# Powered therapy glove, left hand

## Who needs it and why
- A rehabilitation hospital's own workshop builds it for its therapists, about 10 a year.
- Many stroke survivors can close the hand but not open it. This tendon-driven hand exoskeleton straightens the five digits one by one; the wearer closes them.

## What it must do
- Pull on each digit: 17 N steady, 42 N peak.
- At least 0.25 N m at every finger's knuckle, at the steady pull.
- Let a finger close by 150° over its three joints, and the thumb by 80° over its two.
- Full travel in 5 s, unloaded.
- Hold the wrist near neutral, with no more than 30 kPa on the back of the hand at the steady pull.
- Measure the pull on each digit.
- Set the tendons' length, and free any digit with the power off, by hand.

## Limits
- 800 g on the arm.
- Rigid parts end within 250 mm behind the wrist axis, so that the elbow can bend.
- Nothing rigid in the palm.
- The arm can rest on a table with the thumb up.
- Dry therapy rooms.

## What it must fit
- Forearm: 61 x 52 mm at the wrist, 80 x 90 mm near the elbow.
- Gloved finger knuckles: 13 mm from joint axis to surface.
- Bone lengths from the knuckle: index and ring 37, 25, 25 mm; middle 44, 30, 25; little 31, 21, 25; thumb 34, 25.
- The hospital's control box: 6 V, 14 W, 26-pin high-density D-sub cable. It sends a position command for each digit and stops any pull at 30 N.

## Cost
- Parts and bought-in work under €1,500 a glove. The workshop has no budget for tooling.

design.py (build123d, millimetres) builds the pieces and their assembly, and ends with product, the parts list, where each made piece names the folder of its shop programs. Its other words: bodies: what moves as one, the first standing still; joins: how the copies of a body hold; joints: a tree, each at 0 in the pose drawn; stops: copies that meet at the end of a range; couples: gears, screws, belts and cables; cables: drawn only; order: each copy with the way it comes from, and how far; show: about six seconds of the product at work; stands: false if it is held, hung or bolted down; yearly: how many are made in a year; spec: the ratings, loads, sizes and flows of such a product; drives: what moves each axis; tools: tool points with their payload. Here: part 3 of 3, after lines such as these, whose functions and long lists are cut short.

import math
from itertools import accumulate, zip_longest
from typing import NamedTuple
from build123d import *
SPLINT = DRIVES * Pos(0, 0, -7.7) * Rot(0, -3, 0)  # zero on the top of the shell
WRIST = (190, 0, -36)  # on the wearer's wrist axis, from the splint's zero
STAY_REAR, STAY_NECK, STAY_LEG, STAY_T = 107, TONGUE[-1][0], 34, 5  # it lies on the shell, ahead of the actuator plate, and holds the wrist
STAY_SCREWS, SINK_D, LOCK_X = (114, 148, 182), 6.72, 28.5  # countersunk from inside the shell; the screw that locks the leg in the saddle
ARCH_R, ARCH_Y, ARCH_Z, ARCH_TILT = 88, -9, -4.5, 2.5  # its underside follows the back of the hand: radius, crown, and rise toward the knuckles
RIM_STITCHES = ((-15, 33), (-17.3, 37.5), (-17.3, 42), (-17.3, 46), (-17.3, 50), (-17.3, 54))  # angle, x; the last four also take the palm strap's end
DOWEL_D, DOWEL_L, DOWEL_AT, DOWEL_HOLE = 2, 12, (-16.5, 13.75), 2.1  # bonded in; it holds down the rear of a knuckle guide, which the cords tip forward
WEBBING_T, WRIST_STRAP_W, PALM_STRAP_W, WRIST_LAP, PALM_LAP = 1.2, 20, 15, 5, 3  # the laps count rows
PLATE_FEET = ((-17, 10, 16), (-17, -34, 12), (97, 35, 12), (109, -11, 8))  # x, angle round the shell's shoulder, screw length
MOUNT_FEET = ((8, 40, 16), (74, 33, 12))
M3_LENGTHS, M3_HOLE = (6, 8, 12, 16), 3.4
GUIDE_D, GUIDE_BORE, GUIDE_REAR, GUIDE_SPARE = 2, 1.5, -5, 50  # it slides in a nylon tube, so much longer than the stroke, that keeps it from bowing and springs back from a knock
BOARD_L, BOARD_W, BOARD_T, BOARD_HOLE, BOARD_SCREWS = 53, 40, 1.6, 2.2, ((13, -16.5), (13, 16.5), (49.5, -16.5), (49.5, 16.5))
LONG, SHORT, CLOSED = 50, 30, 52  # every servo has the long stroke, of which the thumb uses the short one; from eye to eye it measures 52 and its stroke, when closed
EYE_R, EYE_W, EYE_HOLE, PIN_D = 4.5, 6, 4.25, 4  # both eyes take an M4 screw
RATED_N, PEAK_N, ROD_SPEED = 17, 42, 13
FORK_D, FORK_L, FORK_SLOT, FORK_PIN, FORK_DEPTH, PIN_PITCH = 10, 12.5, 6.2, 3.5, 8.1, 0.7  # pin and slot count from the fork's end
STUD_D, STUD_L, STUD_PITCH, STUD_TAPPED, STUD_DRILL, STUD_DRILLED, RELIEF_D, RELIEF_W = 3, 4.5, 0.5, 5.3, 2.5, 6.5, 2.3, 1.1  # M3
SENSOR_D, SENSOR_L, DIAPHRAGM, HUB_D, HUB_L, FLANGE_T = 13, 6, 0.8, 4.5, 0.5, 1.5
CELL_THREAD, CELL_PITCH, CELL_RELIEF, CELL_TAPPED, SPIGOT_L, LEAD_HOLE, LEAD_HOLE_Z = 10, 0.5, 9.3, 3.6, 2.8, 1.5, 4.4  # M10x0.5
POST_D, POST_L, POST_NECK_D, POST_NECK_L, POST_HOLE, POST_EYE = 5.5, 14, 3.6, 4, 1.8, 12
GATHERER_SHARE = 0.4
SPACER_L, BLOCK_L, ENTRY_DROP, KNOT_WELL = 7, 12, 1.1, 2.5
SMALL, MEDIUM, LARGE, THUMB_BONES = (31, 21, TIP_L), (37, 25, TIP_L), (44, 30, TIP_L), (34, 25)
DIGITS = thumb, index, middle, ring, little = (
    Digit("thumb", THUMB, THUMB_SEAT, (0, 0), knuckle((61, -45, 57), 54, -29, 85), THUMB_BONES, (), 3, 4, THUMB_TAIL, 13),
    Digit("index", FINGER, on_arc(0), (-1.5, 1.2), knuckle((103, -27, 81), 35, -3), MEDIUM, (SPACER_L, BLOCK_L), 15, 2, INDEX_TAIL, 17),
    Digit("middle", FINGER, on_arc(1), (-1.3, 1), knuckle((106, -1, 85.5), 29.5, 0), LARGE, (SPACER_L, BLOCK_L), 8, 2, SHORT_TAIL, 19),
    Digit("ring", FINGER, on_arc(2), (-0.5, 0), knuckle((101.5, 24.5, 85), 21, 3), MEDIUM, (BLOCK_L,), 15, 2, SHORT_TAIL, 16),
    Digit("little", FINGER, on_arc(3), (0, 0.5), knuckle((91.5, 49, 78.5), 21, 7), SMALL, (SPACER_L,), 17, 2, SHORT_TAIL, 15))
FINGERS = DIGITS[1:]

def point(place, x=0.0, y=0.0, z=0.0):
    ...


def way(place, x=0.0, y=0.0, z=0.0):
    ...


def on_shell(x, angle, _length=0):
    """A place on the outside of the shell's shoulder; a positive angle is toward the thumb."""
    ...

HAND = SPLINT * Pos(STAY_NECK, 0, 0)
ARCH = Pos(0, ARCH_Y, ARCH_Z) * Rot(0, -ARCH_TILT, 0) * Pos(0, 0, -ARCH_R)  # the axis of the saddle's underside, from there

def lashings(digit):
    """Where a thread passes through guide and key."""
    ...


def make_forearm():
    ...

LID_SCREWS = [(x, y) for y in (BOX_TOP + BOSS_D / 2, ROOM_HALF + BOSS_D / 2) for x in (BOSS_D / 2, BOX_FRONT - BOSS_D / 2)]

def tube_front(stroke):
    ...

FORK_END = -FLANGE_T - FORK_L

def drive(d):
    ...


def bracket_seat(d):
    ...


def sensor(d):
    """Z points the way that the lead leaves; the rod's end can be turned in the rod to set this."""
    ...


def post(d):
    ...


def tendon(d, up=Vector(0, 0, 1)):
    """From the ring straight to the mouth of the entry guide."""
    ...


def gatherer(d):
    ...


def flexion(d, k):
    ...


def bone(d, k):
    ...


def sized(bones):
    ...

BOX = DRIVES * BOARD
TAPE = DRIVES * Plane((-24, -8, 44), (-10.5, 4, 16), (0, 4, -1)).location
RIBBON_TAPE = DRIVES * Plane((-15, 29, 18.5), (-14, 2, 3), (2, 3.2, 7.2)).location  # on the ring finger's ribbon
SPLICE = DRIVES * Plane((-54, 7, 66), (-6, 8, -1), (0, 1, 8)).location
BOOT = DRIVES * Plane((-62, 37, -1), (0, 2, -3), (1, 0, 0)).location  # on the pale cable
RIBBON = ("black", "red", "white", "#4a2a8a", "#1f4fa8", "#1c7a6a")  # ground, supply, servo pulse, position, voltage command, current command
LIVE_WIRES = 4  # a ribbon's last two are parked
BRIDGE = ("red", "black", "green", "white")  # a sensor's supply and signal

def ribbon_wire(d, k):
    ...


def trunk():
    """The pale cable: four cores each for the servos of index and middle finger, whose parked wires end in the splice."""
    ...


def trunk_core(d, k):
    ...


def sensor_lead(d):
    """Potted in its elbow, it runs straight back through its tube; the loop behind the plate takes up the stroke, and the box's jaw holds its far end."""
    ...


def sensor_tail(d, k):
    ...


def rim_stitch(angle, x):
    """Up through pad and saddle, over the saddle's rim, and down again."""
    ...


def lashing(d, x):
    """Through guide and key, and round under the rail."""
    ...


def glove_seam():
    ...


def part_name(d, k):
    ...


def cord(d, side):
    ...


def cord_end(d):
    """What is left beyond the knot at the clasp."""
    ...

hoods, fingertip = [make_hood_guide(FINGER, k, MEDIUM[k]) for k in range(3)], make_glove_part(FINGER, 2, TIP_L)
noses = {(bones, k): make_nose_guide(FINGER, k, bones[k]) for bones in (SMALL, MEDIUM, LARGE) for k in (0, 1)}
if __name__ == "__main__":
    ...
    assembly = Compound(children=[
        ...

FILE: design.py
        *[bone(d, 0) * noses[MEDIUM, 0] for d in sized(MEDIUM)],  # Proximal nose guide M
        *[bone(d, 0) * noses[LARGE, 0] for d in sized(LARGE)],  # Proximal nose guide L
        *[bone(d, 1) * hoods[1] for d in FINGERS],  # Middle hood guide
        *[bone(d, 1) * noses[SMALL, 1] for d in sized(SMALL)],  # Middle nose guide S
        *[bone(d, 1) * noses[MEDIUM, 1] for d in sized(MEDIUM)],  # Middle nose guide M
        *[bone(d, 1) * noses[LARGE, 1] for d in sized(LARGE)],  # Middle nose guide L
        *[bone(d, 2) * hoods[2] for d in FINGERS],  # Tip anchor
        SPLINT * make_forearm(),  # Wearer's forearm-1
    ])


# ================================================================ the product
def each(piece, d, among=DIGITS, after=0):
    """The copy of a piece that belongs to a digit."""
    return f"{piece}-{after + [x.name for x in among].index(d.name) + 1}"


def either(thumbs, fingers, d):
    return f"{thumbs}-1" if d is thumb else each(fingers, d, FINGERS)


def stroked(piece, d):
    return each(f"Long {piece}", d)


def by_size(piece, d):
    return each(f"{piece} {'SML'[(SMALL, MEDIUM, LARGE).index(d.bones)]}", d, sized(d.bones))


def chain_of(d):
    return f"{d.name.capitalize()} chain-1" if d in (thumb, index) else each("Finger chain", d, FINGERS[1:])


def hand_guides(d):
    plain = [each("Spacer guide" if size == SPACER_L else "Block guide", d, [x for x in FINGERS if size in x.blocks]) for size in d.blocks]
    return [either("Thumb entry guide", "Entry guide", d), *plain, either("Thumb knuckle guide", "Knuckle guide", d)]


def phalanx_copies(d):
    """For each phalanx: its part of the glove, then its guides from rear to front."""
    if d is thumb:
        return [["Glove thumb-1", "Thumb hood guide-1", "Thumb nose guide-1"], ["Glove thumb tip-1", "Thumb tip anchor-1"]]
    rows = [[by_size(f"Glove {word.lower()}", d), each(f"{word} hood guide", d, FINGERS), by_size(f"{word} nose guide", d)] for word in ("Proximal", "Middle")]
    return [*rows, [each("Glove fingertip", d, FINGERS), each("Tip anchor", d, FINGERS)]]


def made(name, material, finish, **more):
    return {name: {"folder": name.lower().replace(" ", "_"), "material": material, "finish": finish, **more}}


def bought(name, sold_as, material, finish, grams, **more):
    return {name: {"bought": sold_as, "material": material, "finish": finish, "grams": grams, **more}}


def thread(male, d, pitch, start, end, axis=(0, 0, 1)):
    return {"male": male, "d": d, "pitch": pitch, "from": [v * start for v in axis], "to": [v * end for v in axis]}


CREAM, BLACK, BRIGHT, GLOVE = "#e2d0ad plastic", "#1b1b1e plastic", "aluminium", "stretch sports glove, left hand, size XL"
STAINLESS = "stainless steel 303", "stainless steel"
SERVO = "micro linear actuator, servo of the L12-I type, {} mm stroke, 100:1, 6 V, 0.45 A at stall, 42 N"
GUIDES = ["Entry guide", "Spacer guide", "Block guide", "Knuckle guide", "Proximal hood guide", "Middle hood guide", "Tip anchor", "Gatherer",
          *(f"{word} nose guide {size}" for word in ("Proximal", "Middle") for size in "SML"),
          *(f"Thumb {word}" for word in ("entry guide", "knuckle guide", "hood guide", "nose guide", "tip anchor", "gatherer"))]
GLOVE_PARTS = {"Glove": 22, "Glove thumb": 2.8, "Glove thumb tip": 1.7, "Glove fingertip": 1.4,
               **{f"Glove {word} {size}": grams for word, row in (("proximal", (1.9, 2.2, 2.6)), ("middle", (1.3, 1.5, 1.8))) for size, grams in zip("SML", row)}}
PIECES = [
    made("Splint shell", "ABS", BLACK), made("Cuff", "foam", "#27352e rubber"), made("Hand pad", "foam", "#141315 rubber"),
    made("Wrist stay", "aluminium 7075-T6", "#1b1b1e paint", threads=[{"male": False, "d": 3, "pitch": 0.5, "from": [x, 0, 0], "to": [x, 0, STAY_T]} for x in STAY_SCREWS]),
    bought("Strap", "ribbed elastic wrap 70 x 330 with hook-and-loop end", "fabric", "#101012 fabric", 28),
    bought("Wrist strap", f"hook-and-loop strap of polyester webbing, {WRIST_STRAP_W} x 300", "fabric", "#141315 fabric", 4),
    bought("Palm strap", f"hook-and-loop strap of soft polyester webbing, {PALM_STRAP_W} x 250", "fabric", "#141315 fabric", 2.5),
    *(made(name, "PA12", BLACK) for name in ("Hand saddle", "Actuator plate", "Box lid", "Thumb mount", "Rear bracket", "Tube clamp")), made("Wire grip", "rubber", "black rubber"),
    made("Junction board", "FR4", "green plastic"),
    bought("Base connector", "D-sub plug, high density, 26 pins, right angle, with screw locks, 3 A", "PBT-GF30", "nickel", 9),
    bought("Digit socket", "keyed header JST B10B-PUDSS, 2 x 5 ways, 3 A", "PA6", "white plastic", 0.6),
    bought("Digit plug", "latching crimp plug JST PUDP-10V-S, 2 x 5 ways, 3 A", "PA6", "white plastic", 0.7),
    bought("Lead joint", "heat-shrink sleeve 3.2 mm, glue lined", "PVC", BLACK, 0.05),
    {"M3 insert": {"bought": "INSERT M3x3"}, "M2 insert": {"bought": "INSERT M2x3"}, "Dowel": {"bought": f"ISO2338 {DOWEL_D}x{DOWEL_L}"}},
    {name: {"bought": size, "finish": "blackened steel"} for name, size in (("Stay screw", "ISO10642 M3x8"), ("Lock screw", "ISO7380 M3x8"))},
    {name: {"bought": size, "finish": "zinc steel"} for name, size in (
        ("Washer", "ISO7089 M3"), ("Pin screw", "ISO7380 M4x16"), ("Pin nut", "ISO10511 M4"), *((f"{word} screw", "ISO7045 M2x5") for word in ("Clamp", "Board", "Lid")),
        ("Fork pin", "ISO4026 M4x10"), *((f"Screw M3x{length}", f"ISO7380 M3x{length}") for length in M3_LENGTHS))},
    *(piece for word, stroke, (case, tube, bare_rod, end) in (("Long", LONG, (26, 5, 8, 1)),) for piece in (  # 40 g in all
        bought(f"{word} servo case", SERVO.format(stroke), "PA6-GF30", BLACK, case), bought(f"{word} tube", SERVO.format(stroke), "aluminium 6063-T6", BRIGHT, tube),
        bought(f"{word} rod", SERVO.format(stroke), "aluminium 6061-T6", BRIGHT, bare_rod), bought(f"{word} rod end", SERVO.format(stroke), "PA6-GF30", BLACK, end))),
    made("Rod adapter", *STAINLESS, threads=[thread(True, CELL_THREAD, CELL_PITCH, 0, SPIGOT_L), *(
        {"male": False, "d": PIN_D, "pitch": PIN_PITCH, "from": [0, side * FORK_SLOT / 2, FORK_END + FORK_PIN], "to": [0, side * FORK_D / 2, FORK_END + FORK_PIN]} for side in (1, -1))]),
    made("Sensor body", "aluminium 7075-T6", BRIGHT,
         threads=[thread(False, CELL_THREAD, CELL_PITCH, 0, CELL_TAPPED), thread(True, STUD_D, STUD_PITCH, SENSOR_L + HUB_L, SENSOR_L + HUB_L + STUD_L)]),
    bought("Strain gauge", "diaphragm strain gauge, full bridge 350 ohm, 8 mm", "PET", "#c8801e plastic", 0.02),
    made("Lead bush", "stainless steel 304", "stainless steel"), made("Long lead guide", "PA6", "#d8d2c8 plastic", flexible=True),
    made("Chain post", *STAINLESS, threads=[thread(False, STUD_D, STUD_PITCH, 0, STUD_TAPPED)]),
    bought("Ring", "split ring 7 mm, 150 N", "stainless steel 304", "stainless steel", 0.12),
    bought("Chain coupling", "bead chain end coupling with eye, size 6", "brass C260", "nickel", 0.45), bought("Clasp", "bead chain clasp, size 6", "brass C260", "nickel", 0.45),
    *(bought(f"{word} chain", "bead chain size 6, 3.2 mm, 120 N", "brass C260", "brass", grams) for word, grams in (("Thumb", 1.1), ("Index", 1.4), ("Finger", 0.6))),
    bought("Harness tape", "PVC tape 8 mm", "PVC", "#d9d6d2 plastic", 0.1), bought("Ribbon tape", "PVC tape 5 mm", "PVC", "#b9b6b8 plastic", 0.05),
    bought("Splice sleeve", "heat-shrink sleeve 9.5 mm", "PVC", "#b9b6b8 plastic", 0.2),
    bought("Cable boot", "heat-shrink sleeve 6.4 mm, glue lined", "PVC", "#45484c plastic", 0.25),
    *(bought(name, GLOVE, "fabric", "#141315 fabric", grams) for name, grams in GLOVE_PARTS.items()),
    *(made(name, "PA12", CREAM) for name in GUIDES),
    bought("Wearer's forearm", "the wearer's forearm", "silicone", "#b06f48 rubber", 1200, prop=True)]


def put(copies, place, heading, travel):
    return {"put": [copies] if isinstance(copies, str) else copies, "from": [round(v, 4) for v in way(place, *heading)], "travel": travel}

FORWARD, BACK, NEAR, FAR, OUT, IN = (1, 0, 0), (-1, 0, 0), (0, -1, 0), (0, 1, 0), (0, 0, 1), (0, 0, -1)
FEET = PLATE_FEET + MOUNT_FEET
bodies, joints, couples, stops, joins, drives, tools = {"frame": ["Splint shell-1"]}, [], [], [], [], [], []
order = [{"put": ["Splint shell-1"]}, *(put(f"M3 insert-{k + 1}", SPLINT * on_shell(*f), OUT, 6) for k, f in enumerate(FEET)),
         put("Wrist stay-1", SPLINT, OUT, 10), put([f"Stay screw-{k + 1}" for k in range(len(STAY_SCREWS))], SPLINT, IN, 10),
         put("Cuff-1", SPLINT, IN, 30), {"put": ["Strap-1"], "in_place": "wound"}, put("Actuator plate-1", SPLINT, OUT, 50), put("Thumb mount-1", SPLINT * on_shell(*MOUNT_FEET[1]), OUT, 40)]
joins += [["Cuff-1", "Splint shell-1", "glue"], ["Strap-1", "Splint shell-1", "tie"],
          *([f"M3 insert-{k + 1}", "Splint shell-1", "press"] for k in range(len(FEET)))]
for k, f in enumerate(FEET):
    order += [put(copy, SPLINT * on_shell(*f), OUT, 25) for copy in (f"Washer-{k + 1}", f"Screw M3x{f[2]}-{sum(g[2] == f[2] for g in FEET[:k + 1])}")]

sockets, plugs, lead_joints, board_screws, lid_screws = ([f"{piece}-{k + 1}" for k in range(len(row))] for piece, row in (
    ("Digit socket", DIGITS), ("Digit plug", DIGITS), ("Lead joint", DIGITS), ("Board screw", BOARD_SCREWS), ("Lid screw", LID_SCREWS)))
box_inserts, lock_insert = [f"M2 insert-{len(DIGITS) + k + 1}" for k in range(len(board_screws + lid_screws))], f"M3 insert-{len(FEET) + len(DIGITS) + 1}"
joins += [*([copy, "Actuator plate-1", "press"] for copy in box_inserts), *([copy, "Junction board-1", "solder"] for copy in ("Base connector-1", *sockets)),
          *([*pair, "snap"] for pair in zip(plugs, sockets)), ["Wire grip-1", "Box lid-1", "glue"],
          [lock_insert, "Hand saddle-1", "press"], ["Wrist strap-1", "Hand saddle-1", "sew"], ["Palm strap-1", "Hand saddle-1", "sew"],
          ["Hand pad-1", "Hand saddle-1", "glue"], ["Hand pad-1", "Glove-1", "sew"]]  # the stitches run through saddle, pad and glove
order += [put(box_inserts, BOX, OUT, 25), {"group": "board", "steps": [{"put": ["Junction board-1"]}, put(["Base connector-1", *sockets], BOX, OUT, 6)]},
          put("@board", BOX, OUT, 25), put(board_screws, BOX, OUT, 25)]
glove_steps = [{"put": ["Glove-1", *(row[0] for d in DIGITS for row in phalanx_copies(d))]},
               {"group": "saddle", "steps": [{"put": ["Hand saddle-1"]}, put(lock_insert, HAND, OUT, 12), put("Hand pad-1", HAND, IN, 15)]}, put("@saddle", HAND, OUT, 25)]

for d in DIGITS:
    at, slide, stroke = drive(d), f"{d.name} rod", d.kind.stroke
    own = lambda piece: each(piece, d)
    servo = case, tube, the_rod, rod_end = [stroked(piece, d) for piece in ("servo case", "tube", "rod", "rod end")]
    base, insert = "Thumb mount-1" if d is thumb else "Actuator plate-1", each("M3 insert", d, after=len(FEET))
    bodies[slide] = [the_rod, rod_end, chain_of(d), *map(own, ("Rod adapter", "Fork pin", "Sensor body", "Strain gauge", "Lead bush", "Chain post", "Ring", "Chain coupling", "Clasp"))]
    bodies[f"{d.name} gatherer"] = [either("Thumb gatherer", "Gatherer", d)]
    joints += [{"name": slide, "type": "slide", "on": "frame", "moves": slide, "at": list(point(at, tube_front(stroke))), "axis": list(way(at, x=1)), "range": [-d.out, stroke - d.out]},
               {"name": f"{d.name} gatherer", "type": "slide", "on": "frame", "moves": f"{d.name} gatherer", "at": list(gatherer(d).position), "axis": list(way(gatherer(d), x=1)),
                "range": [-GATHERER_SHARE * d.out, GATHERER_SHARE * (stroke - d.out)], "slack": True}]
    couples.append({"follows": f"{d.name} gatherer", "drive": slide, "ratio": GATHERER_SHARE, "cable": True})
    stops += [{"joint": slide, "at": end, "between": [the_rod, case]} for end in (-d.out, LONG - d.out) if end <= stroke - d.out]  # the thumb's rod is halted before its outer end
    drives.append({"joint": slide, "by": [case, the_rod], "rated": RATED_N, "peak": PEAK_N, "speed": ROD_SPEED, "brake": False})
    joins += [[insert, base, "press"], [own("M2 insert"), base, "press"], [own("Strain gauge"), own("Sensor body"), "glue"], [own("Lead bush"), own("Sensor body"), "glue"],
              [stroked("lead guide", d), base if d is thumb else own("Tube clamp"), "glue"],
              [own("Ring"), own("Chain post"), "linked"], [own("Ring"), own("Chain coupling"), "linked"], [chain_of(d), own("Chain coupling"), "linked"], [own("Clasp"), chain_of(d), "linked"],
              *([copy, "Glove-1", "sew"] if d is thumb else [copy, "Hand saddle-1", "glue"] for copy in hand_guides(d))]
    glove_steps += [put(copy, d.base, OUT, 15) for copy in hand_guides(d)]
    if d is not thumb:  # each dowel goes in before the next finger's guides are in its way
        joins.append([each("Dowel", d, FINGERS), hand_guides(d)[-1], "glue"])
        glove_steps.append(put(each("Dowel", d, FINGERS), d.base, NEAR if d is index else FAR, DOWEL_L + 1.5))
    behind, parent = hand_guides(d)[-1], "frame"
    for k, (sleeve, *guides) in enumerate(phalanx_copies(d)):
        name, joint = f"{d.name} {d.kind.joints[k].name}", d.kind.joints[k]
        bodies[part_name(d, k)] = [sleeve, *guides]
        joints.append({"name": name, "type": "hinge", "on": parent, "moves": part_name(d, k), "at": list(bone(d, k).position), "axis": list(way(bone(d, k), y=1)),
                       "range": [-flexion(d, k), joint.full - flexion(d, k)]})
        couples.append({"follows": name, "drive": slide, "ratio": joint.share / stroke, "cable": True})
        stops.append({"joint": name, "at": -flexion(d, k), "between": [guides[0], behind]})
        joins += [[copy, sleeve, "sew"] for copy in guides]
        glove_steps += [put(copy, bone(d, k), (0.3, 0, 1) if copy == guides[0] else OUT, 15) for copy in guides]
        behind, parent = guides[-1], part_name(d, k)
    tools.append({"on": behind, "at": list(point(bone(d, len(d.bones) - 1), d.kind.phalanges[-1].hood)), "payload_kg": 0.5})
    order += [
        {"group": f"{d.name} sensor", "steps": [
            {"put": [own("Sensor body")]}, put(own("Strain gauge"), at, BACK, 10), put(own("Lead bush"), sensor(d), OUT, 5), put(own("Rod adapter"), at, BACK, 8), put(own("Chain post"), at, FORWARD, 8)]},
        {"group": f"{d.name} actuator", "steps": [
            {"put": servo}, put(own("Rear bracket"), bracket_seat(d), BACK, 15), put(own("Pin screw"), at, NEAR, 20), put(own("Pin nut"), at, FAR, 8),
            put(f"@{d.name} sensor", at, FORWARD, 12), put(own("Fork pin"), at, NEAR, 12)]},
        put(insert, bracket_seat(d), OUT, 6), put(own("M2 insert"), at, OUT, 6), put(f"@{d.name} actuator", bracket_seat(d), OUT, 30), put(own("Screw M3x6"), bracket_seat(d), OUT, 15),
        put(own("Tube clamp"), at, OUT, 25), put(own("Clamp screw"), at, OUT, 20), put(stroked("lead guide", d), at, BACK, stroke + GUIDE_SPARE)]

cables = [trunk(), *(trunk_core(d, k) for d in (index, middle) for k in range(LIVE_WIRES)), *(ribbon_wire(d, k) for d in DIGITS for k in range(len(RIBBON))),
          *map(sensor_lead, DIGITS), *(cord(d, side) for d in DIGITS for side in (-1, 0, 1)), *(sensor_tail(d, k) for d in DIGITS for k in range(len(BRIDGE))), *map(cord_end, DIGITS),
          *(rim_stitch(*at) for at in RIM_STITCHES), *(lashing(d, x) for d in FINGERS for x in lashings(d)), glove_seam()]
order += [put("Harness tape-1", TAPE, FORWARD, 12), put("Ribbon tape-1", RIBBON_TAPE, FORWARD, 12), put("Splice sleeve-1", SPLICE, FORWARD, 12), put("Cable boot-1", BOOT, BACK, 20),
          put("Splice sleeve-2", BOX, OUT, 15), put(plugs, BOX, OUT, 20), put(lead_joints, BOX, OUT, 10), {"group": "lid", "steps": [{"put": ["Box lid-1"]}, put("Wire grip-1", BOX, IN, 12)]},
          put("@lid", BOX, OUT, 15), put(lid_screws, BOX, OUT, 10),
          put("Wearer's forearm-1", SPLINT * Rot(0, -5, 0), BACK, 280), {"group": "glove", "steps": glove_steps}, put("@glove", HAND, FORWARD, 80), put("Lock screw-1", HAND, OUT, 15),
          *({"put": [copy], "in_place": "wound"} for copy in ("Wrist strap-1", "Palm strap-1"))]
for d in DIGITS:  # the gatherer is threaded on the cords, and the beads go sideways into coupling and clasp
    order += [put(either("Thumb gatherer", "Gatherer", d), gatherer(d), (-1, 0, 0.3), 20), {"put": [each("Ring", d)], "in_place": "opened"},
              *({"put": [copy], "in_place": "threaded"} for copy in (each("Chain coupling", d), chain_of(d), each("Clasp", d)))]

STRAIGHT = {f"{d.name} rod": -d.out for d in DIGITS}
GRASP = {f"{d.name} rod": (0.45 if d is thumb else 0.7) * d.kind.stroke - d.out for d in DIGITS}

# Four fingers at peak force bend the wrist back with 7 N m. The hand presses the saddle up with 148 N, the wrist strap holds it down with 166 N at most,
# and the cuff's rear end bears on the forearm; the elastic wrap only keeps the splint in place. The palm strap holds a wrist that flexes.
WRIST_NMM = PEAK_N * sum((tendon(d).position - point(SPLINT, *WRIST)).cross(way(tendon(d), x=1)).Y for d in FINGERS)
SADDLE_BEARING = 38  # where the back of the hand presses
WRIST_N = WRIST_NMM / (STAY_NECK + SADDLE_BEARING - WRIST[0])

product = {
    "name": "Tendon-driven hand exoskeleton",
    "yearly": 10,
    "pieces": {name: entry for piece in PIECES for name, entry in piece.items()},
    "bodies": bodies, "joins": joins, "joints": joints, "stops": stops, "couples": couples, "drives": drives, "tools": tools,
    # Supply, from the control box through the D-sub on the junction board (3 A a contact):
    #   motor rail 6 V, 2.3 A on two pairs of pins, fused at 3 A and cut by the box's latching stop switch: five servos, 0.45 A each at stall, each behind its own
    #   resetting fuse, which holds the rated 0.2 A and trips at 0.4 A, below the stall; unpowered, a servo's gears give way at 22 N
    #   bridge supply 5 V, 75 mA: five strain gauges, on the pale four-core leads
    # Each servo holds its own driver and position sensor. Its six-wire ribbon (ground, supply, servo pulse, position; the voltage and current commands are parked)
    # ends in one latching, keyed plug together with the lead of its sensor, so that the box always reads the tendon that it drives. The ribbons of index and middle
    # finger get there through the pale cable. Every wire is clamped where it enters the junction box, and there a sensor's fine cores are soldered to tails that the plug can crimp.
    # The control box stops a pull and runs that rod out: at once at 30 N, which is 70 % of the stall; after 10 s over the rated 17 N; if the rod lags its command
    # by 2 mm for 0.5 s; or if the sensor's lead is broken. At set-up it draws each digit straight at 10 N and keeps that place as the rod's inner end, so a clasp may be a bead short.
    # From that place it lets the thumb's rod out by 30 mm at most; beyond, the tendon would only go slack.
    # There is no brake, fan or stop button on the arm; a clasp unhooks by hand with the power off.
    "cables": cables,
    "order": order,
    "show": [{"move": STRAIGHT, "seconds": 1.5}, {"move": GRASP, "seconds": 2.7}, {"move": STRAIGHT, "seconds": 2.7}],
    "stands": False,  # it is worn
    "spec": {
        "grams": 600,
        "volts": 6, "watts": 14,
        "loads": [{"on": each("Chain post", d), "newtons": PEAK_N, "way": list(way(tendon(d), x=1)), "at": list(point(post(d), POST_EYE))} for d in DIGITS]
        + [{"on": "Hand saddle-1", "newtons": round(WRIST_N), "way": list(way(HAND, z=1)), "at": list(point(HAND * ARCH, SADDLE_BEARING, -ARCH_Y, ARCH_R))}]},
}
